We make plastic and foam toys, and want a large radio-controlled quadcopter to lead our flying range. It should have a guard ring round each rotor and look like a jet fighter.

1. Volume is 30,000 a year. Works cost is at most €25 with the battery, without handset and charger.
2. It is sold as a 75 cm craft, measured corner to corner over the rings. It ships assembled, in a carton of 700 x 700 x 140 mm inside.
3. Flying weight is at most 500 g. Full lift is at least 1.4 times the weight.
4. It hovers for 0.14 hours (about eight minutes) on one charge.
5. The battery must suit our present charger: two lithium cells, 7.4 V, with a three-pin balance plug of 2.5 mm pitch. The handset is already chosen and works at 2.4 GHz.
6. When it flies into a flat wall, no blade may touch the wall.
7. It lands on floors, grass and sand. A flat landing at 5 g on its feet must do no damage.
8. A blocked propeller must not burn out a motor.
9. The pilot must tell nose from tail at 10 m by day, and see the craft from below at dusk.
10. A parent changes the battery without tools, and a propeller with one small screwdriver.
11. Our foam line runs a single grade, of 150 g a litre, and there is no money for a second line.
12. The final assembly line has no soldering. Units that arrive there must plug or screw together.

**Design reasoning**

**What has to be lifted, and what hits the ground**

At the 500 g limit the craft weighs 4.9 N, so the four rotors must lift at least 6.9 N together. I aim for 1.75 N each, 7.0 N in all.

A flat landing at 5 g puts 0.5 x 9.81 x 5 = 24.5 N on the feet, or 6.1 N on each. The other loads are the battery at 5 g (2.6 N) and a finger that pushes a plug home (10 N).

**Four rings and a fuselage within 75 cm**

With one rotor at the nose and one at the tail, the fuselage would lie across two propellers. With the rotors in a square, a strip stays free along the middle. I put the axes 318 mm apart, which is 450 mm on the diagonal. Rings of 300 mm outside diameter bring that to 750 mm.

The bores are 248 mm, so 70 mm is left between the front pair. The spine is 58 mm wide there. The propellers are 211 mm across, which leaves at least 18.5 mm round the tips.

The tips rise at full thrust. Lift turns each blade up with 0.875 x 75 = 66 N mm, and at 5,000 rpm the spin pulls it back with about 2,100 N mm for each radian. So even a limp blade lifts its tip by only 105 x 66 / 2,100 = 3.3 mm. The rod's bend adds 0.9 mm and its slope 0.8 mm, which makes 5.0 mm. Rings that end 0.5 mm above the resting tips would leave them 4.5 mm bare, so mine end 7.5 mm above them.

**Turning a big propeller with a cheap motor**

At 5,000 rpm each propeller should take 24 mN m and lift 1.75 N. Both figures are estimates.

| Drive | Result |
|---|---|
| Brushed motor, direct | gives 5 mN m of the 24 needed |
| Brushless motor, direct | strong enough, but needs four three-phase controllers; looks dearer, but isn't costed |
| Brushed motor, one spur stage | 5 x 65/11 x 0.92 = 27 mN m; chosen |

The motor then turns at 29,500 rpm, against 37,500 unloaded. Hover takes about 16 mN m, under the 18 mN m that the drive can give continuously. At 500 g it would take 17, so the motor's temperature must be measured over a full hover.

The gears have module 0.5 and 19 mm centres. A brass pinion runs on an acetal wheel. The propeller shaft turns in two 3 x 7 x 3 ball bearings, 22 mm apart in one moulded tower. The wheel's hub passes the lift into the lower inner ring.

**A light body from a heavy foam**

| Body | Result |
|---|---|
| Bead foam, 30 g a litre | light when solid, but needs a second foam line |
| Our 150 g foam, solid | over 600 g; with 280 g for the rest that is 8.6 N, more than the lift |
| Our foam, cored out from below | about 178 g; chosen |

Roof and walls are about 3 mm thick. Such a thin channel twists easily, so ten slanted ribs tie the two walls of each ring together. Three bulkheads keep the fuselage in shape.

My mass budget of 390 g allowed 110 g for the body. With 178 g the craft comes to about 465 g, and I check flight at that figure.

**Arms that keep the loads out of the foam**

Foam this thin can't hold four rotors in line. A cross of rods under the body carries them, and the body only sits on it at four anchors.

Each rod is a carbon tube, 5 x 5 x 0.5 mm and 2.4 g. Full thrust bends it by 1.75 x 167³ / (3 x 100,000 x 30.8) = 0.9 mm. A solid nylon arm as stiff would be 11.7 mm square and weigh 26 g.

The hub is two crossed channels, 16 mm deep. In the 5 g landing their walls alone see 6.1 x 240 / 145 = 10 MPa, where ABS bears about 40. The rod sees 6.1 x 182 / 12.3 = 90 MPa beside its strap, where pultruded carbon bears several hundred.

**The pod: motor, gears and foot in one frame**

One nylon moulding holds rod, motor, bearings and lamp, and ends in a half hoop as a foot. This keeps the gear centres in a single piece. Nylon should bear the motor's heat, once that is measured, but it swells: the centres can open to about 19.16 mm. The teeth overlap by 1.0 mm at 19 and still by 0.84 mm then.

The wheel is open from below, so sand can be brushed out. Above its seat, the motor's flats and upper end lie bare in the propeller's wash. A cover protects the terminals.

**Battery, board and wires**

Hover takes 44 W, or 5.9 A. Over 0.14 h that is 0.83 Ah, so I take a pack of 1.0 Ah. It slides into a cradle from the tail, behind a sprung catch.

The board holds each motor at 3 A, since a stalled winding of 0.58 ohm would draw about 14 A. It cuts all four on a stall, and each channel has a 4 A fuse behind that. Four silicone dampers keep gear noise from the gyro.

A motor pair and a lamp pair lie side by side in the rod's 4 mm bore: 2 x 1.2 + 2 x 0.7 = 3.8 mm. The motor pair's plug doesn't fit through it, so the hub's channels are open above. The arm is laid in with its plugs on.

**Materials and processes at 30,000 a year**

| Piece | Material | Process | What it asks of the shape |
|---|---|---|---|
| Body | self-skinning polyurethane foam | foamed in a shut tool | parting in the ring plane, all cores from below |
| Hub, straps, anchors | ABS | injection moulding | all cores from above or below, no slides |
| Cradle | ABS | injection moulding | one slide, over the catch's stop |
| Pod frame | PA6 | injection moulding | one slide, for the rod's seat |
| Pod cover | PA6 | injection moulding | draft, open below |
| Gear wheel | acetal | injection moulding | gate at the hub |
| Propellers, two hands | PP | injection moulding | a cored hub; one slide, for the screw's hole; orange at the nose, black at the tail |
| Pinion | brass | turned, hobbed | a plain bore |
| Shaft | stainless steel | cut from wire, knurled, ground, drilled, tapped | no collar |
| Spacer | aluminium | sawn tube | square ends |
| Dampers | silicone | rubber moulding | parting along the axis |
| Board | FR4 | etched and soldered | four layers |

Rods, motors, bearings, battery, lamps, plugs and screws are bought.

**Assembly and service**

1. Build each arm at the bench: bearings, rod, wires, lamp, motor, shaft and cover. All its soldering is done there.
2. Lay the arms into the hub and strap them down.
3. Fit the board on its dampers, strap its power leads and plug in the arms.
4. Screw on the cradle, then the propellers.
5. Lower the body onto the rods and strap its anchors from below.
6. Slide in the battery and plug it in.

An arm comes out once the body and the board are off.

**Check against the brief**

| Need | Verdict |
|---|---|
| 1 Cost | not costed, and must be priced before release; brushed motors, simple switches and mostly slide-free tools serve it |
| 2 Size | met: 750 mm corner to corner; 618 x 623 x 120 mm goes into the carton's 700 x 700 x 140 |
| 3 Weight | not shown yet: about 465 g by estimate, only 7% under the limit; the first bodies must be weighed |
| 3 Lift | to be tested; 7.0 / (0.465 x 9.81) = 1.5, and 1.4 at 500 g |
| 4 Hover time | to be tested; uses 83% of the pack |
| 5 Charger | met: 7.4 V, three pins at 2.5 mm |
| 5 Handset | to be tested; the receiver works at 2.4 GHz, but must be paired with it |
| 6 Wall | to be tested; the tips are 44 mm inside the ring's outer edge, but how far the ring gives in a bump isn't known |
| 7 Landing | to be tested; hub and rods hold by calculation, the pod's legs need drops; grass and sand need trials, as the gear wheel lies open 27 mm above the ground |
| 8 Blocked propeller | to be tested |
| 9 Nose, dusk | to be tested; propeller colours, fuselage and four lamps serve it |
| 10 Battery | to be tested; the catch lets go at about 5 N, but the plug's pull isn't known |
| 10 Propeller | met: one cross screw, with a driver under 115 mm long; the gear wheel must be held from below meanwhile, as only the propeller keeps the shaft in |
| 11 Foam | met: 150 g a litre |
| 12 No soldering | met: plugs, screws and straps |

One weak spot stays that weighs most on a toy:

- The blades are open from above and below. The rings keep the tips inside at full thrust, but fingers can still reach the blades from above and below. A warning on box and manual doesn't settle it. Grilles over and under the bores aren't in the model yet: they must be added, or the buyer must answer for what age and under which toy-safety rules it may be sold without them.

Weak spots that are also open:
- Both hands of propeller fit every shaft, so a wrong one may not show before the hover test. The propellers, and the body beside each bore, need a moulded mark for the hand; the four pod covers are alike and can't carry it.
- A 5 g landing on a single foot would bring the walls of the hub's girders, taken alone, to about 41 MPa, over their limit of 40. The sum must be redone with the hub's floor, and the walls thickened if it still leaves no margin.
- There is no switch. Pulling the battery plug is the only way to isolate the craft; I have yet to ask the buyer whether that will do.

design.py (build123d, millimetres) builds the pieces and their assembly, and ends with product, the parts list, where each made piece names the folder of its shop programs. Its other words: bodies: what moves as one, the first standing still; joins: how the copies of a body hold; joints: a tree, each at 0 in the pose drawn; couples: gears, screws, belts and cables; cables: drawn only; order: each copy with the way it comes from, and how far; show: about six seconds of the product at work; yearly: how many are made in a year; spec: the ratings, loads, sizes and flows of such a product; drives: what moves each axis; balances: it walks, flies, swims or balances. Part 1 of 2:

FILE: design.py
"""Foam-ring toy quadcopter, 75 cm: four geared brushed rotors on a cross of rods, under one foam body. The nose points to +y."""
import functools
import math

from build123d import *


# ---- Layout
ROTOR_XY = 159  # rotor axes from the centre, along and across
ARM = ROTOR_XY * math.sqrt(2)
ARM_ANGLES = (45, 135, 225, 315)  # front right, front left, rear left, rear right
BLADE_ANGLES = (0, 71, 135, 117)
ROD_Z = 45
DRAFT = 1  # injection mouldings
FINE_DRAFT = 0.75  # bores, towers and ribs
LEAD_IN = 0.3
UP = (Align.CENTER, Align.CENTER, Align.MIN)
DOWN = (Align.CENTER, Align.CENTER, Align.MAX)

# ---- Foam body
FOAM_BOTTOM, FOAM_PARTING, RING_TOP, FOAM_TOP = 54, 62, 86, 120  # the rings stand 7.5 over the blades' tips, which rise by up to 5 at full thrust
FOAM_DRAFT = 2  # the pebbled grain of the skin is left to the mould's texture
RING_R, BORE_R = 150, 124
RIM_ROUND, EDGE_ROUND, LIP_BEVEL = 5, 3, 0.7
WAIST_R = 40  # the hollow between two rings of one side
BROW_X, BROW_Y = 33, 245  # the arch between the front rings
CROTCH_X = 20  # where the rear rings part
DECK_X, DECK_CORNER, DECK_ROUND = 65, 12, 4
DECK_LEDGE_FRONT, DECK_LEDGE_REAR = 6, 1  # between the bores and the deck's walls
WINDOW = ((66, 21), (82, 35), (119, 20))  # corners of the half window
OVAL_X, OVAL_LENGTH, OVAL_WIDTH = 176, 54, 21
DECK_SPAN = 80
# y, height at the keel line, half way out and at DECK_SPAN
DECK_ROWS = ((-236, 71, 70, 68), (-222, 81, 80, 76), (-205, 85, 87, 82), (-180, 88, 91, 86), (-150, 90, 93, 89), (-110, 94, 95, 91), (-60, 99, 98, 94), (0, 102, 101, 95),
             (60, 101, 98, 90), (110, 98, 93, 83), (160, 94, 88, 78), (195, 90, 84, 73), (220, 84, 79, 69), (238, 77, 73, 66))
# y, half width at the parting, top, bottom
SPINE_ROWS = ((-180, 12, 81, 56), (-160, 22, 90, 56), (-140, 29, 98, 56), (-110, 33, 104, 56), (-70, 38, 110, 56), (-25, 41, 114, 56), (20, 40, 115, 56), (65, 37, 114, 56), (110, 32, 110, 56),
              (155, 29, 105, 56), (195, 26, 97, 56), (228, 23, 90, 56), (254, 19.5, 84, 56), (273, 14.5, 77, 56), (285, 10, 72, 57), (291, 6, 68, 59), (293.5, 2.5, 64.5, 60.5))
COCKPIT_BASE = 88
COCKPIT_ROWS = ((30, 12, 110), (50, 15, 115), (80, 18, 118), (110, 19, FOAM_TOP), (140, 18, 117), (168, 15, 110), (188, 11, 102), (200, 7, 94))
RUMP_ROWS = ((-274, 12, 66, 57), (-264, 21, 70, 57), (-254, 28, 74, 57), (-241, 32, 77, 57), (-228, 35, 80, 57), (-215, 34, 82, 57))
BOOM_ROWS = ((-314, 10, 70, 58), (-312, 13, 74, 57), (-307, 15.5, 77.5, 56), (-297, 16.5, 79.5, 56), (-280, 16.5, 80, 56), (-255, 16.5, 80.5, 56), (-232, 16.5, 81, 56), (-212, 16.5, 81, 56))
TAIL_TOP = 67
TAIL_PLANE = ((30, -205), (70, -270), (48, -272), (45, -307), (32, -307), (20, -293), (12, -298))
TAIL_CORNER, TAIL_ROUND = 4, 2.5
FOAM_ROOF, FOAM_WALL, CORE_ROUND = 3, 3.3, 2
DECK_HOLLOW_Y = (-209, 230)
SPINE_HOLLOW_END, BOOM_HOLLOW_END = (238, 14, 74), (-294, 5, 61)  # y, half width, top
RUMP_HOLLOW = ((-260, 17, 66), (-250, 24, 70), (-240, 27, 73), (-226, 29, 76), (-207, 28, 76))
BULKHEADS_Y, BULKHEAD_SPAN, BULKHEAD_FOOT = (-115, 115), 47, 61
ARCH_W, ARCH_TOP, ARCH_CORNER = 100, 86, 12  # the way for the board through the middle bulkhead
# Slanted ribs tie the two walls of each ring together: they can't fold, and the ring is five times as stiff in twist; the first angle is about the front right rotor
BRACES, BRACE_START, BRACE_PITCH, BRACE_SLANT, BRACE_RISE = 10, -46, 20, 45, 2
# An anchor over each rod, with its head moulded into a solid block of the foam
ANCHOR_R, ANCHOR_DEPTH, ANCHOR_HEAD, ANCHOR_BOSS, ANCHOR_CORE, ANCHOR_WEB = 92, 5, (8, 19), 5.4, 3.5, 2.4

# ---- Propeller; z = 0 is the foot of its hub
PROP_Z, PROP_R, PROP_TIP_ROUND, PROP_ROOT_ROUND = 63, 105.5, 5, 2
PROP_PLAN = ((PROP_R, 7.5), (5, 12), (-10, 11), (-22, 18.5), (-PROP_R, 8))  # leading edge of one blade, trailing edge of the other
# x, y and z of the trailing side, y and z of the leading side, camber, thickness
BLADE_ROWS = ((0, -14, 12.2, 14, 12.2, 3.2, 2.2), (8, -17, 8.6, 14, 14, 3.2, 2), (22, -20.5, 6.2, 13.5, 15, 2.6, 1.7), (45, -17.5, 8, 12.5, 15, 2.2, 1.4),
              (75, -13.5, 10.3, 11, 14.9, 1.7, 1.2), (107, -9.5, 12, 9.5, 14.8, 1.2, 1))
BLADE_EDGE = 0.7
PROP_HUB_D, PROP_HUB_H, PROP_BORE, PROP_BORE_H, PROP_CORE_D, PROP_VENT = 7, 15, 3.04, 8, 2.4, 1.2
PROP_SCREW_Z, PROP_SCREW_SEAT, PROP_SCREW_HOLE, PROP_SPOT = 5, 3, 1.7, 3.6

# ---- Gear stage
MODULE, PINION_TEETH, WHEEL_TEETH, SHIFT, PRESSURE_ANGLE, BACKLASH = 0.5, 11, 65, 0.3, 20, 0.05
MOTOR_X = -MODULE * (PINION_TEETH + WHEEL_TEETH) / 2  # the mesh runs free in a frame fresh from the mould; in room air the nylon swells, and adds backlash
PINION_Z, PINION_H, PINION_BORE = 26, 5, 1.98  # pressed on until it is flush with the shaft's end
WHEEL_Z, WHEEL_H, WHEEL_WEB, WHEEL_RIM_R = 27, 3, 1.2, 14
WHEEL_HUB_D, WHEEL_HUB_BELOW, WHEEL_NOSE_D, WHEEL_NOSE_H, WHEEL_BORE = 5.8, 3, 4.8, 1, 3.06
WHEEL_WINDOWS, WHEEL_WINDOW_R, WHEEL_WINDOW_D = 6, 9, 5.5
SHAFT_D, SHAFT_THREAD = 3, 1.6
JOURNAL_D = SHAFT_D - 0.01  # ground; it slides by hand through the bearings, whose bores are 2.992 to 3
KNURL_D, KNURL_L = 3.1, 6  # the wheel's seat is left at the size of the wire, 0.04 tight; its fine straight knurl stops short of the wheel's nose
SHAFT_Z = WHEEL_Z - WHEEL_HUB_BELOW
SHAFT_LENGTH = PROP_Z + PROP_BORE_H - SHAFT_Z
SHAFT_HOLE_Z = PROP_Z + PROP_SCREW_Z - SHAFT_Z
BEARING_OD, BEARING_H, BEARING_INNER_OD, BEARING_OUTER_ID, RACE_W, RACE_DEPTH = 7, 3, 4.3, 5.7, 0.8, 0.2  # ball bearing 683
TOWER_BOTTOM, TOWER_TOP = 32, 57
END_FLOAT = 0.5  # between wheel and propeller; damp and warmth lengthen the nylon tower by 0.15 of it
SPACER_D, SPACER_WALL, SPACER_H = 4, 0.45, PROP_Z - TOWER_TOP - END_FLOAT

# ---- Motor, size 050; z = 0 is its front face
MOTOR_D, MOTOR_FLATS, MOTOR_L = 15.5, 12, 27  # the end cap is flush with the can
MOTOR_SHAFT_D, MOTOR_SHAFT_OUT, MOTOR_BOSS_D, MOTOR_BOSS_H = 2, 8, 5, 1.3
MOTOR_SHAFT_RECESS = 0.5  # the shaft ends just inside the open rear bush, where an anvil pin backs it as the pinion is pressed on
MOTOR_TAB_X, MOTOR_TAB_W, MOTOR_TAB_H = 5, 1.5, 3

# ---- Arm rod and pod; the pod's origin is on the floor under the rotor, +x points outward
ROD, ROD_WALL, ROD_LENGTH = 5, 0.5, 170  # stock carbon-fibre tube, 5 x 5 with a bore of 4 x 4
ROD_UNDER, ROD_OVER = ROD_Z - ROD / 2, ROD_Z + ROD / 2
POD_FLOOR_X = -34  # the floor of the pod's socket
ROD_START = ARM + POD_FLOOR_X - ROD_LENGTH
STRAP_L, STRAP_W, STRAP_T, STRAP_PITCH, STRAP_GAP = 17, 8, 2.8, 11, 0.2  # the gap under its ends lets the screws squeeze the rod
SOCKET_BOTTOM, SOCKET_TOP, SOCKET_W, SOCKET_MOUTH_X = ROD_Z - 4, ROD_Z + 4, 8, -61
SEAT_RIB, SEAT_RIB_PITCH, SEAT_DRAFT = 0.5, 3.2, 0.55
ROD_PLAY, ROD_GRIP, GRIP_LENGTH = 0.06, 0.09, 6  # between the ribs: play at the mouth, and interference over the last few millimetres
WALL, ROOT_ROUND = 1.4, 0.4
GUARD_R, BULGE_R, GUARD_BOTTOM, GUARD_TOP = 20, 9.4, 26, 34
SPOKE_W, RIB_W, RIB_R, RIB_TOP = 2, 1.4, 15, 46
TOWER_D, TOWER_BORE = 10.2, 5.4
BEARING_SEAT, BEARING_GRIP, BEARING_RIBS = 7.1, 6.9, 8  # crush ribs hold the outer ring
SLEEVE_WALL, SLEEVE_TOP, SLEEVE_SLOT_W, SLEEVE_SLOT_Z, MOTOR_PLAY, PINION_HOLE = 1.45, 53, 8.6, 45, 0.1, 7.4
MOTOR_GRIP, MOTOR_RIB_ANGLE, MOTOR_RIB_LEAD = 0.24, 28, 3  # four crush ribs hold the can, also when the nylon is damp and warm
HOOP_R, HOOP_WALL, HOOP_H, STRUT_W = 23, 2, 5, 6
LEG_UNDER = ((-19, GUARD_BOTTOM), (-15, GUARD_BOTTOM), (1, 0))  # lower edge of the legs, from the side
LEG_OVER = ((-19, TOWER_BOTTOM), (-11, TOWER_BOTTOM), (6, HOOP_H))
BLOCK_X, BLOCK_BOTTOM = -44.4, 34
BLOCK_UNDER = ((-28.8, GUARD_BOTTOM), (-29.4, BLOCK_BOTTOM), (BLOCK_X, BLOCK_BOTTOM), (BLOCK_X - 0.2, SOCKET_BOTTOM), (SOCKET_MOUTH_X, SOCKET_BOTTOM))
CHAMBER_W, CHAMBER_END = 4.2, -28.4  # room for the wires
LAMP_X, LAMP_D, LAMP_FLANGE_D, LAMP_FLANGE_H, LAMP_H, LAMP_LEGS, LAMP_PITCH = -31.4, 3, 3.8, 1, 5.2, 4, 2.5
LAMP_Z = BLOCK_BOTTOM + WALL + LAMP_FLANGE_H
COVER_SCREWS_X, COVER_SCREW_L = (-42, -37), 6
SMALL_SCREW, SMALL_PILOT, SMALL_CLEAR, SMALL_BOSS = 1.7, 1.3, 1.9, 4
BIG_SCREW, BIG_PILOT, BIG_CLEAR, BIG_BOSS, BIG_SCREW_L = 2, 1.6, 2.2, 5, 8
COVER_WALL, COVER_W, COVER_X, COVER_END, COVER_BOTTOM, COVER_BEVEL = 1.2, 10.6, -46, -28.4, 35, 3
COVER_LOW, COVER_RIDGE, COVER_SEAT, WELL_END = 58, (-27, 66), 56, -35
CAP_D, CAP_TOP, CAP_ROUND = 16, 66.5, 1
CAP_BOTTOM = GUARD_TOP + MOTOR_L  # the cap's rim lies on the motor's rear face
VENT_W, VENT_H = 6, 3  # a notch in each side of the cap cools the brushes
GLUE_GAP = 0.1

# ---- Hub, cradle and battery, all
HUB_TOP, HUB_R = ROD_UNDER, 58
HUB_WINDOW = ((9, 0), (26, -17), (26, 17))
# Two girders cross in the hub. Each is a channel, open above, so that an arm is laid in with its leads and plugs on.
# A newton on each foot stresses them by 1.1 MPa; the cradle's runners meet the ground at 19 N a foot, half of what they bear
GIRDER_W, CHANNEL_W, GIRDER_TOP, GIRDER_CREST_R, GIRDER_SHOULDER, GIRDER_SWELL = 8.9, 5.1, 57, 32, 51, 11
STRAP_R, STRAP_SEAT = 53.5, ROD_OVER - STRAP_GAP
LIP_L, LIP_T, LIP_PLAY, LIP_SLIT, WIRE_SLOT = 5, 2, 0.05, 2.2, 4.1  # two lips hold the rod's inner end down, and the leads drop in between them
FRAME_XY, FRAME_WALL, FRAME_TOP = 30, WALL, 48  # a square wall keeps the girders from twisting
TAIL_W, GRIP_Y, GRIP_RIB_PITCH = 18, -44, 3  # a strap presses the power leads 0.2 into two ribs
CRADLE_SCREW_X, CRADLE_SCREW_Y, CRADLE_BOSS_TOP, SPIGOT_D, SPIGOT_H, SPIGOT_PLAY, EAR_W = 22.5, FRAME_XY, FRAME_TOP + 0.5, 3.8, 0.8, 0.3, 6.4
BATTERY_W, BATTERY_L, BATTERY_H, BATTERY_PLAY = 34, 70, 16, 0.8
BATTERY_Z = SOCKET_BOTTOM - BATTERY_PLAY - BATTERY_H
CRADLE_FLOOR, CRADLE_NOTCH_L, CRADLE_NOTCH_H = 1.6, 40, 10
CRADLE_BOTTOM = BATTERY_Z - CRADLE_FLOOR
CRADLE_WINDOW = (8, 12, 12, 38)
BAY_END = (BATTERY_L + BATTERY_PLAY) / 2
FLARE_L, FLARE_W, MOUTH_BEVEL = 7, 2, 1.1  # the pack finds its way in from 2 aside
RUNNER_H = 4  # in a hard landing two runners under the side walls meet the ground, not the floor under the pack
# The catch lets go at 3.6 of travel and 5 N at its tab, and meets its stop at 4.3, at a strain of 1%
TONGUE_W, TONGUE_ROOT, TONGUE_TIP, TONGUE_SLOT, BARB_H = 20, -13, -45, 1.5, 2
STOP_Y, STOP_GAP = (-33, -27), 2

# ---- Flight board and plugs, all
BOARD_W, BOARD_L, BOARD_T, BOARD_CORNER, BOARD_Z = 44, 70, 1.2, 3, 61
BOARD_TOP = BOARD_Z + BOARD_T
POST_X, POST_Y, POST_D, POST_NOSE, BOARD_HOLE = 14, FRAME_XY, 7, 3.8, 5
# Silicone of 30 Shore A. The board, 15 g on 39 N/mm, rings at 255 Hz: between blade passing (167 Hz at most) and the motors (398 Hz in hover).
# The dampers stop the gears' noise; the gyro's own 42 Hz filter takes out the rotors' beat.
DAMPER_D, DAMPER_BELOW, DAMPER_ABOVE, DAMPER_SQUEEZE = 7, 5, 5, 1.1
POST_TOP = BOARD_Z - DAMPER_BELOW
NOSE_TOP = BOARD_TOP + DAMPER_ABOVE - DAMPER_SQUEEZE  # the screw's washer seats here, whatever its torque
BOARD_SCREW_L, WASHER_D, WASHER_T = 6, 7, 0.5
MOTOR_PLUG_X, MOTOR_PLUG_Y, LAMP_PLUG_X, LAMP_PLUG_Y = 18, 7, 18.5, 15.5
# pitch, length, width, height, pin, hole, floor, height when plugged
XH = (2.5, 7.4, 5.8, 7, 0.64, 1, 2.3, 9.8)  # JST XH, 3 A
PICO = (1.25, 4.3, 3.2, 4.2, 0.3, 0.5, 1.4, 5.7)  # PicoBlade, 1 A
POWER_Y, POWER_PITCH, POWER_W, POWER_T, POWER_H, POWER_GRIP, POWER_CUP = -84, 5, 10.2, 5.2, 9, 7, 3  # XT30, 15 A; both halves hang on their leads, and are mated between the fingers
POWER_PAD_Y, POWER_PAD_PITCH = -32.5, 4.8
AERIAL_Y, AERIAL_D, AERIAL_CORE, AERIAL_HOLE, AERIAL_L, AERIAL_H, AERIAL_BEND = 30, 1, 0.5, 0.6, 31, 14, 3  # a quarter wave at 2.4 GHz
BALANCE_X, BALANCE_Y, BALANCE_Z, BALANCE_SIZE = 12.5, -68, 35, (8.2, 7.5, 4.1)  # JST XH, three pins
MOTOR_WIRE, LAMP_WIRE, POWER_WIRE, BALANCE_WIRE = 1.2, 0.7, 2, 1
POWER_Z = ROD_OVER - POWER_WIRE / 2
LEAD_X, LEAD_Z, LEAD_Y = -10, 30, -104  # the loop of slack in the pack's leads


def slope(angle):
    return math.tan(math.radians(angle))


def corners(x, y):
    return [(x, y), (-x, y), (-x, -y), (x, -y)]


def drafted(sketch, z0, z1, angle, neutral=None):
    """A prism of a flat sketch from z0 to z1. It has the sketch's size at z0 (or at neutral), and narrows toward z1."""
    with BuildPart() as prism:
        extrude(Pos(0, 0, z0) * sketch, z1 - z0, dir=(0, 0, 1))
        sides = [f for f in prism.faces() if abs(f.normal_at().Z) < 0.5]
        draft(sides, Plane((0, 0, z0 if neutral is None else neutral), z_dir=(0, 0, z1 - z0)), angle)
    return prism.part


def foam_slab(sketch, top):
    """A slab of foam that narrows both ways from the parting."""
    return drafted(sketch, FOAM_PARTING, top, FOAM_DRAFT) + drafted(sketch, FOAM_PARTING, FOAM_BOTTOM, FOAM_DRAFT)


def even(rows, count):
    """So many rows at even steps, on curves that pass through the given ones and never overshoot them."""
    steps = [math.hypot(b[0] - a[0], max(abs(v - u) for u, v in zip(a[1:], b[1:]))) for a, b in zip(rows, rows[1:])]
    rates = [[(v - u) / h for u, v in zip(a, b)] for a, b, h in zip(rows, rows[1:], steps)]
    slopes = [rates[0], *([2 * p * q / (p + q) if p * q > 0 else 0 for p, q in zip(a, b)] for a, b in zip(rates, rates[1:])), rates[-1]]
    out = []
    for i in range(count):
        s, k = i * sum(steps) / (count - 1), 0
        while k < len(steps) - 1 and s > steps[k]:
            s, k = s - steps[k], k + 1
        t, h = s / steps[k], steps[k]
        out.append([(1 + 2 * t) * (1 - t) ** 2 * a + t * (1 - t) ** 2 * h * p + t * t * (3 - 2 * t) * b + t * t * (t - 1) * h * q
                    for a, b, p, q in zip(rows[k], rows[k + 1], slopes[k], slopes[k + 1])])
    return out


def spindle(rows, mid, count=24):
    """A smooth body along y. Each section is two arches that meet, with draft, at the height mid; a row without a bottom has a flat one."""
    def arch(y, w, z):
        handle = (z - mid) * 4 / 3
        shoulder = w - abs(handle) * slope(FOAM_DRAFT)
        return Edge.make_bezier((w, y, mid), (shoulder, y, mid + handle), (-shoulder, y, mid + handle), (-w, y, mid))

    def section(y, w, top, bottom=None):
        return Wire([arch(y, w, top), arch(y, w, bottom) if bottom else Edge.make_line((-w, y, mid), (w, y, mid))])

    return Solid.make_loft([section(*row) for row in even(rows, count)])


def ring_plan():
    """Four rings and the webs between them, with the bores and windows."""
    waist_x = ROTOR_XY + math.sqrt((RING_R + WAIST_R) ** 2 - ROTOR_XY ** 2)
    share = RING_R / (RING_R + WAIST_R)
    touch_x, touch_y = ROTOR_XY + (waist_x - ROTOR_XY) * share, ROTOR_XY * (1 - share)
    rim_y = lambda x: ROTOR_XY + math.sqrt(RING_R ** 2 - (ROTOR_XY - x) ** 2)
    with BuildSketch() as plan:
        with BuildLine():
            for s in (1, -1):
                ThreePointArc((s * BROW_X, rim_y(BROW_X)), (s * ROTOR_XY, ROTOR_XY + RING_R), (s * touch_x, touch_y))
                ThreePointArc((s * touch_x, touch_y), (s * (waist_x - WAIST_R), 0), (s * touch_x, -touch_y))
                ThreePointArc((s * touch_x, -touch_y), (s * ROTOR_XY, -ROTOR_XY - RING_R), (s * CROTCH_X, -rim_y(CROTCH_X)))
            ThreePointArc((BROW_X, rim_y(BROW_X)), (0, BROW_Y), (-BROW_X, rim_y(BROW_X)))
            Line((CROTCH_X, -rim_y(CROTCH_X)), (-CROTCH_X, -rim_y(CROTCH_X)))
        make_face()
        fillet(plan.vertices().filter_by(lambda v: abs(v.X) < DECK_X), RIM_ROUND + 2)
        with Locations(*corners(ROTOR_XY, ROTOR_XY)):
            Circle(BORE_R, mode=Mode.SUBTRACT)
        with BuildSketch(mode=Mode.PRIVATE) as window:
            Polygon(*WINDOW[::-1], *[(x, -y) for x, y in WINDOW], align=None)
            fillet(window.vertices(), 1)
        with PolarLocations(0, 2):
            add(window.sketch, mode=Mode.SUBTRACT)
    return plan.sketch


def deck_plan(rear, front, less):
    """The fuselage between the four bores, or with less the room inside it."""
    with BuildSketch() as plan:
        with Locations((0, (rear + front) / 2)):
            Rectangle(2 * (DECK_X - less), front - rear)
        for y, ledge in ((ROTOR_XY, DECK_LEDGE_FRONT), (-ROTOR_XY, DECK_LEDGE_REAR)):
            with Locations((ROTOR_XY, y), (-ROTOR_XY, y)):
                Circle(BORE_R + ledge + less, mode=Mode.SUBTRACT)
        fillet(plan.vertices().filter_by(lambda v: abs(v.Y) < ROTOR_XY), DECK_CORNER - less)
    return plan.sketch


def deck_block(rear, front, less=0):
    """The right half of the deck: its crown falls toward nose and tail, and dips to a crease behind the spine."""
    def section(y, keel, half_way, side):
        keel, half_way, side = keel - less, half_way - less, side - less
        crown = Edge.make_bezier((0, y, keel), (DECK_SPAN / 2, y, 2 * half_way - (keel + side) / 2), (DECK_SPAN, y, side))
        return Wire([crown, *Wire.make_polygon([(DECK_SPAN, y, side), (DECK_SPAN, y, FOAM_BOTTOM), (0, y, FOAM_BOTTOM), (0, y, keel)], close=False).edges()])

    with BuildPart() as block:
        add(Solid.make_loft([section(*row) for row in DECK_ROWS]))
        add(drafted(deck_plan(rear, front, less), FOAM_PARTING + 2, FOAM_TOP, FOAM_DRAFT, FOAM_PARTING), mode=Mode.INTERSECT)
    return block.part


def deck_half():
    rear, front = DECK_ROWS[0][0] + 1, DECK_ROWS[-1][0] - 1
    with BuildPart() as deck:
        add(deck_block(rear, front))
        crown = deck.faces().filter_by(lambda f: f.normal_at().Z > 0.7).sort_by(SortBy.AREA)[-1]
        fillet([e for e in crown.edges() if e.center().X > 1 and rear + 1 < e.center().Y < front - 1], DECK_ROUND)
    return deck.part


def tail_plan():
    with BuildSketch() as plan:
        Polygon(*TAIL_PLANE[::-1], *[(-x, y) for x, y in TAIL_PLANE], align=None)
        fillet(plan.vertices(), TAIL_CORNER)
    return plan.sketch


def tail_planes():
    with BuildPart() as planes:
        add(foam_slab(tail_plan(), TAIL_TOP))
        fillet(planes.faces().sort_by(Axis.Z)[-1].edges(), TAIL_ROUND)
        chamfer(planes.faces().sort_by(Axis.Z)[0].edges(), LIP_BEVEL)
    return planes.part


def ring_plate():
    with BuildPart() as plate:
        add(foam_slab(ring_plan(), RING_TOP))
        for side in (1, -1):
            for z in (RING_TOP + 1, FOAM_BOTTOM - 1):
                flare = abs(z - FOAM_PARTING) * slope(FOAM_DRAFT)
                with BuildSketch(Plane.XY.offset(FOAM_PARTING)), Locations((side * OVAL_X, 0)):
                    Ellipse(OVAL_LENGTH / 2, OVAL_WIDTH / 2)
                with BuildSketch(Plane.XY.offset(z)), Locations((side * OVAL_X, 0)):
                    Ellipse(OVAL_LENGTH / 2 + flare, OVAL_WIDTH / 2 + flare)
                loft(ruled=True, mode=Mode.SUBTRACT)
        fillet(plate.faces().sort_by(Axis.Z)[-1].outer_wire().edges(), RIM_ROUND)
        fillet([e for w in plate.faces().sort_by(Axis.Z)[-1].inner_wires() for e in w.edges()], EDGE_ROUND)
        chamfer(plate.faces().sort_by(Axis.Z)[0].edges(), LIP_BEVEL)
    return plate.part


def inset(sketch):
    """A plan less the foam's wall."""
    with BuildSketch() as inner:
        add(sketch)
        offset(amount=-FOAM_WALL)
        split(bisect_by=Plane.YZ)
        mirror(about=Plane.YZ)
    return inner.sketch


def ring_channels():
    """The room under rings and webs."""
    top = RING_TOP - FOAM_ROOF
    with BuildPart() as room:
        add(drafted(inset(ring_plan()), FOAM_BOTTOM - 1, top, DRAFT, FOAM_PARTING))
        for side in (1, -1):
            for z in (FOAM_BOTTOM - 2, top + 1):
                wall = FOAM_WALL + (z - FOAM_PARTING) * slope(DRAFT) + 0.1
                with BuildSketch(Plane.XY.offset(z)), Locations((side * OVAL_X, 0)):
                    Ellipse(OVAL_LENGTH / 2 + wall, OVAL_WIDTH / 2 + wall)
            loft(ruled=True, mode=Mode.SUBTRACT)
        fillet(room.faces().sort_by(Axis.Z)[-1].edges(), CORE_ROUND)
    return room.part


def inner_rows(rows):
    return [(y, w - FOAM_WALL, top - FOAM_WALL) for y, w, top, *bottom in rows]


def bulkhead(y, span, foot):
    with BuildSketch() as plan, Locations((0, y)):
        Rectangle(2 * span, FOAM_ROOF)
    return drafted(plan.sketch, foot, FOAM_TOP, -FINE_DRAFT)


def anchor_places():
    return [Rot(0, 0, a) * Pos(ANCHOR_R, 0, 0) for a in ARM_ANGLES]


def foam_ribs():
    """Three bulkheads keep the fuselage in shape, the middle one as an arch over the board; a solid block holds each anchor."""
    with BuildPart() as ribs:
        add(bulkhead(0, WINDOW[0][0], FOAM_BOTTOM - 2))
        with BuildSketch(Plane.XZ) as arch:
            with Locations((0, FOAM_BOTTOM - 3)):
                Trapezoid(ARCH_W, ARCH_TOP - FOAM_BOTTOM + 3, 90 - 3 * FOAM_DRAFT, align=UP[1:])
            fillet(arch.vertices().group_by(Axis.Y)[-1], ARCH_CORNER)
        extrude(amount=2 * FOAM_ROOF, both=True, mode=Mode.SUBTRACT)
        with BuildSketch(mode=Mode.PRIVATE) as block, Locations((FOAM_ROOF / 2, 0)):
            RectangleRounded(ANCHOR_HEAD[0] + 3 * FOAM_ROOF, ANCHOR_HEAD[1] + 2 * FOAM_ROOF, FOAM_ROOF)
        with Locations(*anchor_places()):
            add(drafted(block.sketch, FOAM_BOTTOM - 2, FOAM_TOP, -DRAFT))
        for y in BULKHEADS_Y:
            add(bulkhead(y, BULKHEAD_SPAN, BULKHEAD_FOOT))
    return ribs.part


def ring_braces():
    """The ribs in the free arc of each ring, slanted to and fro."""
    with BuildSketch() as plan:
        Rectangle((RING_R - BORE_R) / math.cos(math.radians(BRACE_SLANT)), FOAM_ROOF)
    brace = drafted(plan.sketch, FOAM_BOTTOM + BRACE_RISE, RING_TOP, -FINE_DRAFT)
    one_ring = [Pos(ROTOR_XY, ROTOR_XY) * Rot(0, 0, BRACE_START + k * BRACE_PITCH) * Pos((RING_R + BORE_R) / 2, 0) * Rot(0, 0, BRACE_SLANT * (-1) ** k) * brace for k in range(BRACES)]
    front = one_ring + [rib.mirror(Plane.YZ) for rib in one_ring]
    return front + [rib.mirror(Plane.XZ) for rib in front]


def foam_hollow():
    deck = deck_block(*DECK_HOLLOW_Y, FOAM_WALL)
    with BuildPart() as room:
        add(ring_channels())
        add(ring_braces(), mode=Mode.SUBTRACT)
        add(drafted(inset(tail_plan()), FOAM_BOTTOM - 1, TAIL_TOP - FOAM_ROOF, DRAFT, FOAM_PARTING))
        add(deck + deck.mirror(Plane.YZ))
        add(spindle([*inner_rows(SPINE_ROWS[:-6]), SPINE_HOLLOW_END], FOAM_PARTING, 40))
        add(spindle(inner_rows(COCKPIT_ROWS), COCKPIT_BASE))
        add(spindle([BOOM_HOLLOW_END, *inner_rows(BOOM_ROWS[4:-1]), (DECK_HOLLOW_Y[0] + 2, *inner_rows(BOOM_ROWS)[-1][1:])], FOAM_BOTTOM + 1))
        add(spindle(RUMP_HOLLOW, FOAM_BOTTOM + 2))
        add(foam_ribs(), mode=Mode.SUBTRACT)
    return room.part


@functools.cache
def make_foam_body():
    with BuildPart() as body:
        add(ring_plate())
        add(tail_planes())
        deck = deck_half()
        add(deck + deck.mirror(Plane.YZ))
        add(spindle(SPINE_ROWS, FOAM_PARTING, 60))
        add(spindle(COCKPIT_ROWS, COCKPIT_BASE))
        add(spindle(RUMP_ROWS, FOAM_PARTING))
        add(spindle(BOOM_ROWS, FOAM_PARTING, 36))
        add(foam_hollow(), mode=Mode.SUBTRACT)
        with Locations(*anchor_places()):
            add(make_foam_anchor(), mode=Mode.SUBTRACT)
    return body.part


def side_prism(points, width):
    """An outline seen from the side (x, z), drawn out along y to both sides."""
    with BuildPart() as prism:
        with BuildSketch(Plane.XZ):
            Polygon(*points, align=None)
        extrude(amount=width / 2, both=True)
    return prism.part


def tapered(points, width, z, angle):
    """A side outline whose two cheeks are width apart at the height z, and lean together above it."""
    with BuildPart() as block:
        add(side_prism(points, width))
        draft(block.faces().filter_by(Axis.Y), Plane.XY.offset(z), angle)
    return block.part


def turned(points):
    """A half section (r, z) revolved about z."""
    with BuildPart() as ring:
        with BuildSketch(Plane.XZ):
            Polygon(*points, align=None)
        revolve(axis=Axis.Z)
    return ring.part


def boss(x, y, d, z0, z1, angle=DRAFT):
    """A round boss or pin, d across at z0, that narrows toward z1."""
    r0, r1 = d / 2, d / 2 - abs(z1 - z0) * slope(angle)
    return Pos(x, y) * turned([(0, z0), (r0, z0), (r1, z1), (0, z1)])


def pilot(x, y, d, z0, z1, angle=0):
    """A cored hole from its mouth at z0 to z1, with a lead-in; a deep one has draft, and is d across half way down."""
    way, lean = math.copysign(LEAD_IN, z1 - z0), abs(z1 - z0) / 2 * slope(angle)
    return Pos(x, y) * turned([(0, z0), (d / 2 + lean + LEAD_IN, z0), (d / 2 + lean, z0 + way), (d / 2 - lean, z1), (0, z1)])


def rod_socket(x_mouth, x_end, reach=0):
    """The square seat of a rod, along x: a drafted bore with two crush ribs on each face, which guide the rod and grip its end
    near the corners, so that the pod can't twist; reach draws it on outside."""
    way, depth = math.copysign(1, x_end - x_mouth), abs(x_end - x_mouth)
    floor, guide, grip = ROD + 0.2, ROD + ROD_PLAY, ROD - ROD_GRIP
    mouth, grip_x = floor + 2 * depth * slope(SEAT_DRAFT), x_end - way * GRIP_LENGTH

    def square_loft(*steps):
        with BuildPart() as bore:
            for x, size in steps:
                with BuildSketch(Plane((x, 0, ROD_Z), x_dir=(0, 1, 0), z_dir=(1, 0, 0))):
                    Rectangle(size, size)
            loft(ruled=True)
        return bore.part

    with BuildPart() as socket:
        add(square_loft((x_mouth, mouth), (x_end, floor)))
        for across in (SEAT_RIB_PITCH / 2, -SEAT_RIB_PITCH / 2):
            with Locations(((x_mouth + x_end) / 2, across, ROD_Z)):
                Box(depth, SEAT_RIB, 2 * ROD, mode=Mode.SUBTRACT)
            with Locations(((x_mouth + x_end) / 2, 0, ROD_Z + across)):
                Box(depth, 2 * ROD, SEAT_RIB, mode=Mode.SUBTRACT)
        add(square_loft(*[(x_mouth - way * reach, mouth)] * bool(reach), (x_mouth, mouth), (x_mouth + way * 2 * LEAD_IN, guide), (grip_x - way, guide), (grip_x, grip), (x_end, grip)))
    return socket.part


# ---- Propellers

def blade_rows():
    """Sections from tip to tip."""
    other = [(-x, -y1, z1, -y0, z0, camber, thick) for x, y0, z0, y1, z1, camber, thick in BLADE_ROWS[:0:-1]]
    return even([*other, *BLADE_ROWS], 41)


def blade_curve(row, side):
    """The back (1), the camber line (0) or the face (-1) of a section."""
    x, y0, z0, y1, z1, camber, thick = row
    edge = side * BLADE_EDGE / 2
    return Edge.make_bezier((x, y0, z0 + edge), (x, (y0 + y1) / 2, (z0 + z1) / 2 + 2 * camber + side * thick - edge), (x, y1, z1 + edge))


def prop_screw_way(reach=PROP_HUB_D):
    """Spot face and hole for the cross screw."""
    with BuildPart() as way:
        with BuildSketch(Plane((0, PROP_SCREW_SEAT, PROP_SCREW_Z), z_dir=(0, 1, 0))):
            Circle(PROP_SPOT / 2)
        extrude(amount=reach)
        with BuildSketch(Plane((0, 0, PROP_SCREW_Z), z_dir=(0, 1, 0))):
            Circle(PROP_SCREW_HOLE / 2)
        extrude(amount=PROP_SCREW_SEAT)
    return way.part


def prop_bore():
    """The seat of the shaft, which ends on a shoulder; above it the hub is cored out and vented."""
    return pilot(0, 0, PROP_BORE, 0, PROP_BORE_H) + boss(0, 0, PROP_CORE_D, PROP_BORE_H, PROP_HUB_H - 0.5) + Cylinder(PROP_VENT / 2, PROP_HUB_H + 3, align=UP)


@functools.cache
def make_propeller_ccw():
    def section(row):
        back, face = blade_curve(row, 1), blade_curve(row, -1)
        return Wire([back, Edge.make_line(back @ 1, face @ 1), face, Edge.make_line(face @ 0, back @ 0)])

    with BuildPart() as prop:
        add(Solid.make_loft([section(row) for row in blade_rows()]))
        with BuildSketch() as plan:
            Polygon(*PROP_PLAN, *[(-x, -y) for x, y in PROP_PLAN], align=None)
            fillet(plan.vertices().filter_by(lambda v: abs(v.X) > PROP_R - 1), PROP_TIP_ROUND)
            fillet(plan.vertices().filter_by(lambda v: abs(v.X) < PROP_R / 2), PROP_ROOT_ROUND)
        extrude(amount=2 * PROP_HUB_H, mode=Mode.INTERSECT)
        add(boss(0, 0, PROP_HUB_D, 0, PROP_HUB_H, -FINE_DRAFT))
        add(prop_bore(), mode=Mode.SUBTRACT)
        add(prop_screw_way(), mode=Mode.SUBTRACT)
    return prop.part


@functools.cache
def make_propeller_cw():
    with BuildPart() as prop:
        add(make_propeller_ccw())
        mirror(about=Plane.YZ, mode=Mode.REPLACE)
    return prop.part


# ---- Gear stage

def gear_outline(teeth, shift):
    """Involute teeth, the first on +x."""
    alpha, pitch_r = math.radians(PRESSURE_ANGLE), MODULE * teeth / 2
    base_r, tip_r, root_r = pitch_r * math.cos(alpha), pitch_r + MODULE * (1 + shift), pitch_r - MODULE * (1.25 - shift)
    involute = lambda a: math.tan(a) - a
    thickness = MODULE * (math.pi / 2 + 2 * shift * math.tan(alpha)) - BACKLASH
    half = lambda r: thickness / (2 * pitch_r) + involute(alpha) - involute(math.acos(min(base_r / r, 1)))
    at = lambda r, a: (r * math.cos(a), r * math.sin(a))
    start, step = max(base_r, root_r), 2 * math.pi / teeth
    radii = (start, (start + tip_r) / 2, tip_r)
    with BuildSketch() as outline:
        with BuildLine():
            for a in (k * step for k in range(teeth)):
                for side in (-1, 1):
                    ThreePointArc(*[at(r, a + side * half(r)) for r in radii])
                    if root_r < base_r:
                        Line(at(root_r, a + side * half(start)), at(start, a + side * half(start)))
                ThreePointArc(at(tip_r, a - half(tip_r)), at(tip_r, a), at(tip_r, a + half(tip_r)))
                ThreePointArc(at(root_r, a + half(start)), at(root_r, a + step / 2), at(root_r, a + step - half(start)))
        make_face()
    return outline.sketch


def wheel_recess(z0, z1):
    """The ring between hub and rim, from a face of the wheel to its web."""
    lean = abs(z1 - z0) * slope(3 * DRAFT)
    with BuildPart() as recess:
        add(turned([(WHEEL_HUB_D / 2, z0), (WHEEL_RIM_R, z0), (WHEEL_RIM_R - lean, z1), (WHEEL_HUB_D / 2 + lean, z1)]))
        fillet(recess.edges().filter_by_position(Axis.Z, z1 - 0.01, z1 + 0.01).filter_by(GeomType.CIRCLE), ROOT_ROUND)
    return recess.part


def wheel_bore():
    """The shaft goes in from below, journal first, so that its knurl never passes the thin nose."""
    return pilot(0, 0, WHEEL_BORE, -WHEEL_HUB_BELOW, TOWER_BOTTOM - WHEEL_Z)


@functools.cache
def make_gear_wheel():
    top, dish = TOWER_BOTTOM - WHEEL_Z, (WHEEL_H - WHEEL_WEB) / 2
    with BuildPart() as wheel:
        extrude(gear_outline(WHEEL_TEETH, -SHIFT), WHEEL_H, dir=(0, 0, 1))
        add(wheel_recess(0, dish), mode=Mode.SUBTRACT)
        add(wheel_recess(WHEEL_H, WHEEL_H - dish), mode=Mode.SUBTRACT)
        add(boss(0, 0, WHEEL_HUB_D, 0, -WHEEL_HUB_BELOW))
        add(boss(0, 0, WHEEL_HUB_D, WHEEL_H, top - WHEEL_NOSE_H))
        add(boss(0, 0, WHEEL_NOSE_D, top - WHEEL_NOSE_H, top))  # bears on the inner ring alone: the shield lies 0.3 deeper
        with PolarLocations(WHEEL_WINDOW_R, WHEEL_WINDOWS):
            Cylinder(WHEEL_WINDOW_D / 2, WHEEL_H, align=UP, mode=Mode.SUBTRACT)
        add(wheel_bore(), mode=Mode.SUBTRACT)
    return wheel.part


def make_pinion():
    with BuildPart() as pinion:
        extrude(gear_outline(PINION_TEETH, SHIFT), PINION_H, dir=(0, 0, 1))
        add(pilot(0, 0, PINION_BORE, PINION_H, 0), mode=Mode.SUBTRACT)
    return pinion.part


def make_rotor_shaft():
    with BuildPart() as shaft:
        add(turned([(0, 0), (KNURL_D / 2, 0), (KNURL_D / 2, KNURL_L), (JOURNAL_D / 2, KNURL_L + LEAD_IN), (JOURNAL_D / 2, SHAFT_LENGTH), (0, SHAFT_LENGTH)]))
        ends = shaft.edges().filter_by(GeomType.CIRCLE).sort_by(Axis.Z)
        chamfer([ends[0], ends[-1]], LEAD_IN)
        with Locations((0, 0, SHAFT_HOLE_Z)):
            Cylinder(SHAFT_THREAD / 2, 2 * SHAFT_D, rotation=(90, 0, 0), mode=Mode.SUBTRACT)  # M1.6
    return shaft.part


def tube(outside, inside, height):
    with BuildPart() as ring:
        Cylinder(outside / 2, height, align=UP)
        Cylinder(inside / 2, height, align=UP, mode=Mode.SUBTRACT)
    return ring.part


def make_spacer():
    return tube(SPACER_D, SPACER_D - 2 * SPACER_WALL, SPACER_H)


def make_bearing_inner():
    with BuildPart() as ring:
        add(tube(BEARING_INNER_OD, SHAFT_D, BEARING_H))
        with Locations((0, 0, (BEARING_H - RACE_W) / 2)):
            add(tube(BEARING_OD, BEARING_INNER_OD - 2 * RACE_DEPTH, RACE_W), mode=Mode.SUBTRACT)  # raceway
    return ring.part


def make_bearing_outer():
    with BuildPart() as ring:
        add(tube(BEARING_OD, BEARING_OUTER_ID, BEARING_H))
        with Locations((0, 0, LEAD_IN)):
            add(tube(BEARING_OUTER_ID, BEARING_INNER_OD + 0.1, BEARING_H - 2 * LEAD_IN))  # shields
        with Locations((0, 0, (BEARING_H - RACE_W) / 2 + 0.02)):
            add(tube(BEARING_OUTER_ID, BEARING_INNER_OD - 2 * RACE_DEPTH + 0.04, RACE_W - 0.04))  # the row of balls
    return ring.part


def motor_outline(more):
    with BuildSketch() as outline:
        Circle(MOTOR_D / 2 + more)
        Rectangle(2 * MOTOR_D, MOTOR_FLATS + 2 * more, mode=Mode.INTERSECT)
    return outline.sketch


def make_motor():
    """The shaft points down."""
    with BuildPart() as motor:
        extrude(motor_outline(0), MOTOR_L)
        fillet(motor.faces().sort_by(Axis.Z)[0].edges(), 0.7)
        Cylinder(MOTOR_BOSS_D / 2, MOTOR_BOSS_H, align=DOWN)
        with Locations((0, 0, MOTOR_L)):
            Cylinder(MOTOR_BOSS_D / 2, MOTOR_BOSS_H, align=UP)
        with Locations((MOTOR_TAB_X, 0, MOTOR_L), (-MOTOR_TAB_X, 0, MOTOR_L)):
            Box(0.4, MOTOR_TAB_W, MOTOR_TAB_H, align=UP)
        with Locations((0, 0, -MOTOR_BOSS_H)):
            Cylinder(MOTOR_SHAFT_D / 2 + 0.02, MOTOR_L + 2 * MOTOR_BOSS_H, align=UP, mode=Mode.SUBTRACT)
    return motor.part


def make_motor_shaft():
    with BuildPart() as shaft:
        with Locations((0, 0, -MOTOR_SHAFT_OUT)):
            Cylinder(MOTOR_SHAFT_D / 2, MOTOR_SHAFT_OUT + MOTOR_L + MOTOR_BOSS_H - MOTOR_SHAFT_RECESS, align=UP)
        chamfer(shaft.edges().group_by(Axis.Z)[0], 0.2)
    return shaft.part


# ---- Arm and pod

def make_arm_rod():
    """It comes cut to length with its ends deburred. Nothing pierces it, and only the wires lie in its bore."""
    with BuildPart() as rod:
        with BuildSketch(Plane.YZ):
            Rectangle(ROD, ROD)
            Rectangle(ROD - 2 * ROD_WALL, ROD - 2 * ROD_WALL, mode=Mode.SUBTRACT)
        extrude(amount=ROD_LENGTH)
    return rod.part


def strap_screws():
    """Where a strap's two screws stand, to each side of a rod that runs along x."""
    return [(0, STRAP_PITCH / 2), (0, -STRAP_PITCH / 2)]


@functools.cache
def make_rod_strap():
    """z = 0 lies on the rod."""
    with BuildPart() as strap:
        with BuildSketch():
            RectangleRounded(STRAP_W, STRAP_L, STRAP_T)
            with Locations(*strap_screws()):
                Circle(BIG_CLEAR / 2, mode=Mode.SUBTRACT)
        extrude(amount=STRAP_T)
        fillet(strap.faces().sort_by(Axis.Z)[-1].outer_wire().edges(), ROOT_ROUND)
    return strap.part


def guard(less, top):
    """The wall round wheel and pinion, or with less the room inside it."""
    with BuildSketch() as outline:
        Circle(GUARD_R - less)
        with Locations((MOTOR_X, 0)):
            Circle(BULGE_R - less)
    return drafted(outline.sketch, GUARD_BOTTOM, top, DRAFT)


def hoop_room():
    """The cone inside the legs and the foot."""
    return turned([(0, 0), (HOOP_R - HOOP_WALL, 0), (GUARD_R, GUARD_BOTTOM), (0, GUARD_BOTTOM)])


def pod_foot():
    """Two legs and a strut that end in a half hoop."""
    inside = GUARD_R - WALL / 2
    with BuildPart() as foot:
        add(side_prism([*LEG_UNDER, (2 * HOOP_R, 0), (2 * HOOP_R, HOOP_H), *LEG_OVER[::-1]], 4 * HOOP_R))
        add(tapered([(HOOP_R / 2, 0), (2 * HOOP_R, 0), (2 * HOOP_R, TOWER_BOTTOM), (HOOP_R / 2, TOWER_BOTTOM)], STRUT_W, 0, DRAFT))
        add(turned([(HOOP_R - HOOP_WALL, 0), (HOOP_R, 0), (GUARD_R + WALL, TOWER_BOTTOM), (inside, TOWER_BOTTOM), (inside, GUARD_BOTTOM), (GUARD_R, GUARD_BOTTOM)]), mode=Mode.INTERSECT)
    return foot.part


def bearing_seat(mouth, shoulder):
    with BuildPart() as seat:
        add(pilot(0, 0, BEARING_SEAT, mouth, shoulder))
        with Locations((0, 0, (mouth + shoulder) / 2)), PolarLocations(BEARING_SEAT / 2, BEARING_RIBS):
            Box(2, 2 * SEAT_RIB, BEARING_H, mode=Mode.SUBTRACT)
        way = math.copysign(LEAD_IN, shoulder - mouth)
        add(turned([(0, mouth), (BEARING_SEAT / 2 + LEAD_IN, mouth), (BEARING_SEAT / 2, mouth + way), (BEARING_GRIP / 2, mouth + 2 * way), (BEARING_GRIP / 2, shoulder), (0, shoulder)]))
    return seat.part


def lower_seat():
    return bearing_seat(TOWER_BOTTOM, TOWER_BOTTOM + BEARING_H)


def block_pocket():
    with BuildSketch() as pocket, Locations(((BLOCK_X + POD_FLOOR_X) / 2, 0)):
        Rectangle(POD_FLOOR_X - BLOCK_X - 2 * WALL, SOCKET_W - 2 * WALL)
    return drafted(pocket.sketch, BLOCK_BOTTOM, SOCKET_BOTTOM, DRAFT)


def motor_ribs():
    """Crush ribs in the sleeve, with a long lead-in."""
    grip, root, top = (MOTOR_D - MOTOR_GRIP) / 2, MOTOR_D / 2 + SLEEVE_WALL / 2, SLEEVE_TOP - 2 * LEAD_IN
    with BuildPart() as ribs:
        add(turned([(grip, GUARD_TOP), (root, GUARD_TOP), (root, top), (grip + 2 * LEAD_IN, top), (grip, top - MOTOR_RIB_LEAD)]))
        with BuildSketch():
            for angle in (MOTOR_RIB_ANGLE, -MOTOR_RIB_ANGLE):
                Rectangle(2 * MOTOR_D, 2 * SEAT_RIB, rotation=angle)
        extrude(amount=SLEEVE_TOP, mode=Mode.INTERSECT)
    return ribs.part


@functools.cache
def make_pod_frame():
    joint_x = MOTOR_X - MOTOR_D / 2 + WALL
    with BuildPart() as pod:
        add(guard(0, GUARD_TOP))
        add(pod_foot())
        add(tapered([(joint_x, GUARD_BOTTOM), *BLOCK_UNDER, (SOCKET_MOUTH_X + 0.1, SOCKET_TOP), (joint_x, SOCKET_TOP)], SOCKET_W, BLOCK_BOTTOM, FINE_DRAFT))
        add(guard(WALL, GUARD_TOP), mode=Mode.SUBTRACT)
        # Spokes and the motor's floor
        with BuildSketch(Plane.XY.offset(TOWER_BOTTOM)):
            Rectangle(2 * GUARD_R - WALL, SPOKE_W)
            Rectangle(SPOKE_W, 2 * GUARD_R - WALL)
            Circle(TOWER_D / 2)
            with Locations((MOTOR_X, 0)):
                Circle(BULGE_R - LEAD_IN)
        extrude(amount=GUARD_TOP - TOWER_BOTTOM)
        # Bearing tower with its ribs
        add(boss(0, 0, TOWER_D, GUARD_TOP, TOWER_TOP, FINE_DRAFT))
        rib = tapered([(0, GUARD_TOP), (RIB_R, GUARD_TOP), (TOWER_D / 2 - 1, RIB_TOP), (0, RIB_TOP)], RIB_W, GUARD_TOP, FINE_DRAFT)
        with PolarLocations(0, 3, -90, 270):
            add(rib)
        add(tapered([(MOTOR_X, GUARD_TOP), (0, GUARD_TOP), (0, SLEEVE_TOP), (MOTOR_X, SLEEVE_TOP)], SPOKE_W, GUARD_TOP, FINE_DRAFT))
        add(boss(0, 0, TOWER_BORE, TOWER_BOTTOM, TOWER_TOP, -FINE_DRAFT), mode=Mode.SUBTRACT)
        add(lower_seat(), mode=Mode.SUBTRACT)
        add(bearing_seat(TOWER_TOP, TOWER_TOP - BEARING_H), mode=Mode.SUBTRACT)
        # Motor sleeve: a closed hoop backs the ribs; above it the flats and the brush end lie bare, so that the propeller's wash cools the can
        with Locations((MOTOR_X, 0)):
            add(drafted(motor_outline(SLEEVE_WALL), GUARD_TOP, SLEEVE_TOP, FINE_DRAFT))
            add(drafted(motor_outline(MOTOR_PLAY), GUARD_TOP, SLEEVE_TOP, -FINE_DRAFT), mode=Mode.SUBTRACT)
            add(motor_ribs())
            half = SLEEVE_SLOT_W / 2
            add(side_prism([(-half, SLEEVE_SLOT_Z), (half, SLEEVE_SLOT_Z), (half + 0.3, SLEEVE_TOP), (-half - 0.3, SLEEVE_TOP)], 2 * BULGE_R), mode=Mode.SUBTRACT)
        with Locations((MOTOR_X, 0, TOWER_BOTTOM)):
            Cylinder(PINION_HOLE / 2, GUARD_TOP - TOWER_BOTTOM, align=UP, mode=Mode.SUBTRACT)
        # Rod socket, wire chamber and lamp
        for x in COVER_SCREWS_X:
            add(boss(x, 0, SMALL_BOSS, SOCKET_TOP, COVER_SEAT - COVER_WALL))
            add(pilot(x, 0, SMALL_PILOT, COVER_SEAT - COVER_WALL, SOCKET_TOP), mode=Mode.SUBTRACT)  # blind, over the socket's roof
        add(rod_socket(SOCKET_MOUTH_X, POD_FLOOR_X), mode=Mode.SUBTRACT)
        add(block_pocket(), mode=Mode.SUBTRACT)
        with BuildSketch(mode=Mode.PRIVATE) as chamber, Locations(((POD_FLOOR_X + CHAMBER_END) / 2, 0)):
            Rectangle(CHAMBER_END - POD_FLOOR_X, CHAMBER_W)
        add(drafted(chamber.sketch, BLOCK_BOTTOM + WALL, SOCKET_TOP, -FINE_DRAFT), mode=Mode.SUBTRACT)
        with Locations((LAMP_X, 0, BLOCK_BOTTOM)):  # the lamp's dome is its lead-in
            Cylinder(LAMP_D / 2 + GLUE_GAP, WALL, align=UP, mode=Mode.SUBTRACT)
    return pod.part

def cover_room():
    """What the cover holds: the pod's block, the motor's wires and its terminals."""
    ridge_x, ridge_z = COVER_RIDGE
    roof = lambda x: COVER_LOW + (ridge_z - COVER_LOW) * (x - COVER_X) / (ridge_x - COVER_X) - COVER_WALL
    floor, step, inner_x = COVER_SEAT - COVER_WALL, WELL_END + COVER_WALL, COVER_X + COVER_WALL + 0.2
    with BuildPart() as room:
        add(tapered([(COVER_X - 1, COVER_BOTTOM - 1), (MOTOR_X, COVER_BOTTOM - 1), (MOTOR_X, roof(ridge_x)), (ridge_x, roof(ridge_x)), (step + 0.2, roof(step)), (step, floor),
                     (inner_x + 0.1, floor), (inner_x, SOCKET_TOP + 0.1), (COVER_X - 1, SOCKET_TOP + 0.1)], COVER_W - 2 * COVER_WALL, COVER_BOTTOM, FINE_DRAFT))
        add(boss(MOTOR_X, 0, CAP_D - 2 * COVER_WALL, CAP_BOTTOM, CAP_TOP - COVER_WALL))
        fillet(room.faces().sort_by(Axis.Z)[-1].edges(), ROOT_ROUND / 2)
    return room.part


def cap_vents():
    half = VENT_W / 2
    with BuildPart() as vents:
        add(side_prism([(MOTOR_X + x, CAP_BOTTOM + z) for x, z in ((-half, 0), (half, 0), (half - 0.5, VENT_H), (0.5 - half, VENT_H))], 2 * CAP_D))
        add(boss(MOTOR_X, 0, CAP_D, CAP_BOTTOM, CAP_TOP), mode=Mode.INTERSECT)
    return vents.part


COVER_RIM = ((COVER_X, COVER_BOTTOM + COVER_BEVEL), (COVER_X + COVER_BEVEL, COVER_BOTTOM), (COVER_END, COVER_BOTTOM), (COVER_END + 0.3, CAP_BOTTOM), (MOTOR_X, CAP_BOTTOM))


@functools.cache
def make_pod_cover():
    with BuildPart() as cover:
        add(boss(MOTOR_X, 0, CAP_D, CAP_BOTTOM, CAP_TOP))
        fillet(cover.faces().sort_by(Axis.Z)[-1].edges(), CAP_ROUND)
        add(tapered([*COVER_RIM, (MOTOR_X, COVER_RIDGE[1]), COVER_RIDGE, (COVER_X + 0.3, COVER_LOW)], COVER_W, COVER_BOTTOM, FINE_DRAFT))
        add(cover_room(), mode=Mode.SUBTRACT)
        add(cap_vents(), mode=Mode.SUBTRACT)
        well_x = COVER_X + COVER_WALL + 0.3
        with BuildSketch(mode=Mode.PRIVATE) as well, Locations(((well_x + WELL_END) / 2, 0)):
            RectangleRounded(WELL_END - well_x, COVER_W - 2.6 * COVER_WALL, 1)
        add(drafted(well.sketch, COVER_SEAT, CAP_TOP, -DRAFT), mode=Mode.SUBTRACT)
        with Locations(*[(x, 0, COVER_SEAT) for x in COVER_SCREWS_X]):
            Cylinder(SMALL_CLEAR / 2, COVER_WALL, align=DOWN, mode=Mode.SUBTRACT)
    return cover.part


def make_lamp():
    with BuildPart() as lamp:
        Cylinder(LAMP_D / 2, LAMP_H, align=UP)
        fillet(lamp.edges().group_by(Axis.Z)[-1], LAMP_D / 2 - 0.1)
        Cylinder(LAMP_FLANGE_D / 2, LAMP_FLANGE_H, align=UP)
        with GridLocations(LAMP_PITCH, 0, 2, 1):
            Box(0.5, 0.5, LAMP_LEGS, align=DOWN)
    return lamp.part


# ---- Centre

def power_outline(more):
    """An XT30 shell from above: two corners are cut off as its key."""
    with BuildSketch() as outline:
        Rectangle(POWER_W + 2 * more, POWER_T + 2 * more)
        chamfer(outline.vertices().group_by(Axis.X)[-1], 1.4 + 0.6 * more)
    return outline.sketch


def hub_plan():
    with BuildSketch() as plan:
        Rectangle(2 * FRAME_XY + 2 * FRAME_WALL, 2 * FRAME_XY + 2 * FRAME_WALL)
        with Locations((0, FRAME_XY), (0, -FRAME_XY)):
            Rectangle(2 * FRAME_XY, POST_D + 1)
        with PolarLocations(0, 2, ARM_ANGLES[0], 180):
            Rectangle(2 * HUB_R + 1, GIRDER_W + 0.5)
        with PolarLocations(STRAP_R - 2, 4, ARM_ANGLES[0]):
            RectangleRounded(STRAP_W + 4, STRAP_L, 3)
        with Locations((0, GRIP_Y + STRAP_W / 2)):
            RectangleRounded(TAIL_W, 2 * STRAP_W + 1, 2)
        with BuildSketch(mode=Mode.PRIVATE) as window:
            Polygon(*HUB_WINDOW, align=None)
            fillet(window.vertices(), 3)
        with PolarLocations(0, 4):
            add(window.sketch, mode=Mode.SUBTRACT)
    return plan.sketch


def girder():
    """Half a girder, along x: tallest where the arms' moments cross, and low under the strap."""
    shoulder = STRAP_R - STRAP_W / 2 - LEAD_IN
    with BuildPart() as half:
        add(tapered([(0, HUB_TOP), (HUB_R, HUB_TOP), (HUB_R - 0.1, STRAP_SEAT), (shoulder, STRAP_SEAT), (shoulder - 0.2, GIRDER_SHOULDER), (GIRDER_CREST_R, GIRDER_TOP), (0, GIRDER_TOP)],
                    GIRDER_W, HUB_TOP, FINE_DRAFT))
        for x, y in strap_screws():
            add(boss(STRAP_R + x, y, BIG_BOSS, HUB_TOP, STRAP_SEAT))
        with BuildSketch(mode=Mode.PRIVATE) as swell:  # the walls thicken toward the bosses, where they are lowest
            right = [(STRAP_R - GIRDER_SWELL, GIRDER_W / 2 - 0.5), (STRAP_R, STRAP_PITCH / 2 + BIG_PILOT)]
            Polygon(*[(x, -y) for x, y in right], *right[::-1], align=None)
        add(drafted(swell.sketch, HUB_TOP, STRAP_SEAT, DRAFT))
    return half.part


def channel():
    """The rod's bed, from the other girder's wall to a flared mouth."""
    with BuildSketch() as plan:
        half, flare = CHANNEL_W / 2, CHANNEL_W / 2 + 3 * LEAD_IN
        Polygon((GIRDER_W / 2, half), (GIRDER_W / 2, -half), (HUB_R - 1, -half), (HUB_R + 1, -flare), (HUB_R + 1, flare), (HUB_R - 1, half), align=None)
    return drafted(plan.sketch, HUB_TOP, GIRDER_TOP + 1, -FINE_DRAFT)


def lip_window():
    """The room under the lips, with their lead-in; it is open through the floor, so that the mould needs no slide."""
    end, top = ROD_START + LIP_L, ROD_OVER + LIP_PLAY
    return tapered([(ROD_START - 0.1, SOCKET_BOTTOM), (end + 0.3, SOCKET_BOTTOM), (end + 0.2, top + 2 * LEAD_IN), (end - 1, top), (ROD_START, top)], CHANNEL_W + 0.4, SOCKET_BOTTOM, FINE_DRAFT)


def rod_stop():
    """The shoulders that the rod is pushed against, and the lips over its end."""
    back, end, top = ROD_START - WALL, ROD_START + LIP_L, ROD_OVER + LIP_T
    with BuildPart() as stop:
        add(side_prism([(back, HUB_TOP), (end, HUB_TOP), (end, top), (back + 0.1, top)], CHANNEL_W + 1))
        add(tapered([(back - 1, HUB_TOP), (ROD_START, HUB_TOP), (ROD_START, top + 1), (back - 1, top + 1)], WIRE_SLOT, HUB_TOP, -FINE_DRAFT), mode=Mode.SUBTRACT)
        with Locations((ROD_START, 0, HUB_TOP)):
            Box(3 * LIP_L, LIP_SLIT, 2 * ROD, align=UP, mode=Mode.SUBTRACT)
    return stop.part


def lead_grip():
    """Two bosses for a strap, tied to the square wall, and two ribs that bite into the power leads."""
    with BuildPart() as grip:
        for y, x in strap_screws():
            add(boss(x, GRIP_Y, BIG_BOSS, HUB_TOP, STRAP_SEAT))
            with BuildSketch(mode=Mode.PRIVATE) as tie, Locations((x, (GRIP_Y - FRAME_XY) / 2)):
                Rectangle(WALL, -GRIP_Y - FRAME_XY)
            add(drafted(tie.sketch, HUB_TOP, STRAP_SEAT - LEAD_IN, DRAFT))
        with BuildSketch(mode=Mode.PRIVATE) as tooth:
            Rectangle(STRAP_PITCH, WALL)
        with Locations((0, GRIP_Y)), GridLocations(0, GRIP_RIB_PITCH, 1, 2):
            add(drafted(tooth.sketch, HUB_TOP, ROD_OVER - POWER_WIRE, FINE_DRAFT))
    return grip.part


def pack_bevel():
    """It leads the pack in under the hub's tail."""
    end = GRIP_Y - STRAP_W / 2 - 1
    return side_prism([(end, SOCKET_BOTTOM), (end + 2, SOCKET_BOTTOM), (end, SOCKET_BOTTOM + MOUTH_BEVEL)], TAIL_W + 1).rotate(Axis.Z, 90)


def cradle_screw_hole(x, y):
    """The seat of one of the cradle's spigots, and the pilot hole above it."""
    seat = SOCKET_BOTTOM + SPIGOT_H + 0.1
    return boss(x, y, SPIGOT_D + SPIGOT_PLAY, SOCKET_BOTTOM, seat) + pilot(x, y, BIG_PILOT, seat, CRADLE_BOSS_TOP, FINE_DRAFT)


def post_core(x, y):
    return boss(x, y, POST_D - 2 * WALL, SOCKET_BOTTOM, POST_TOP - WALL)
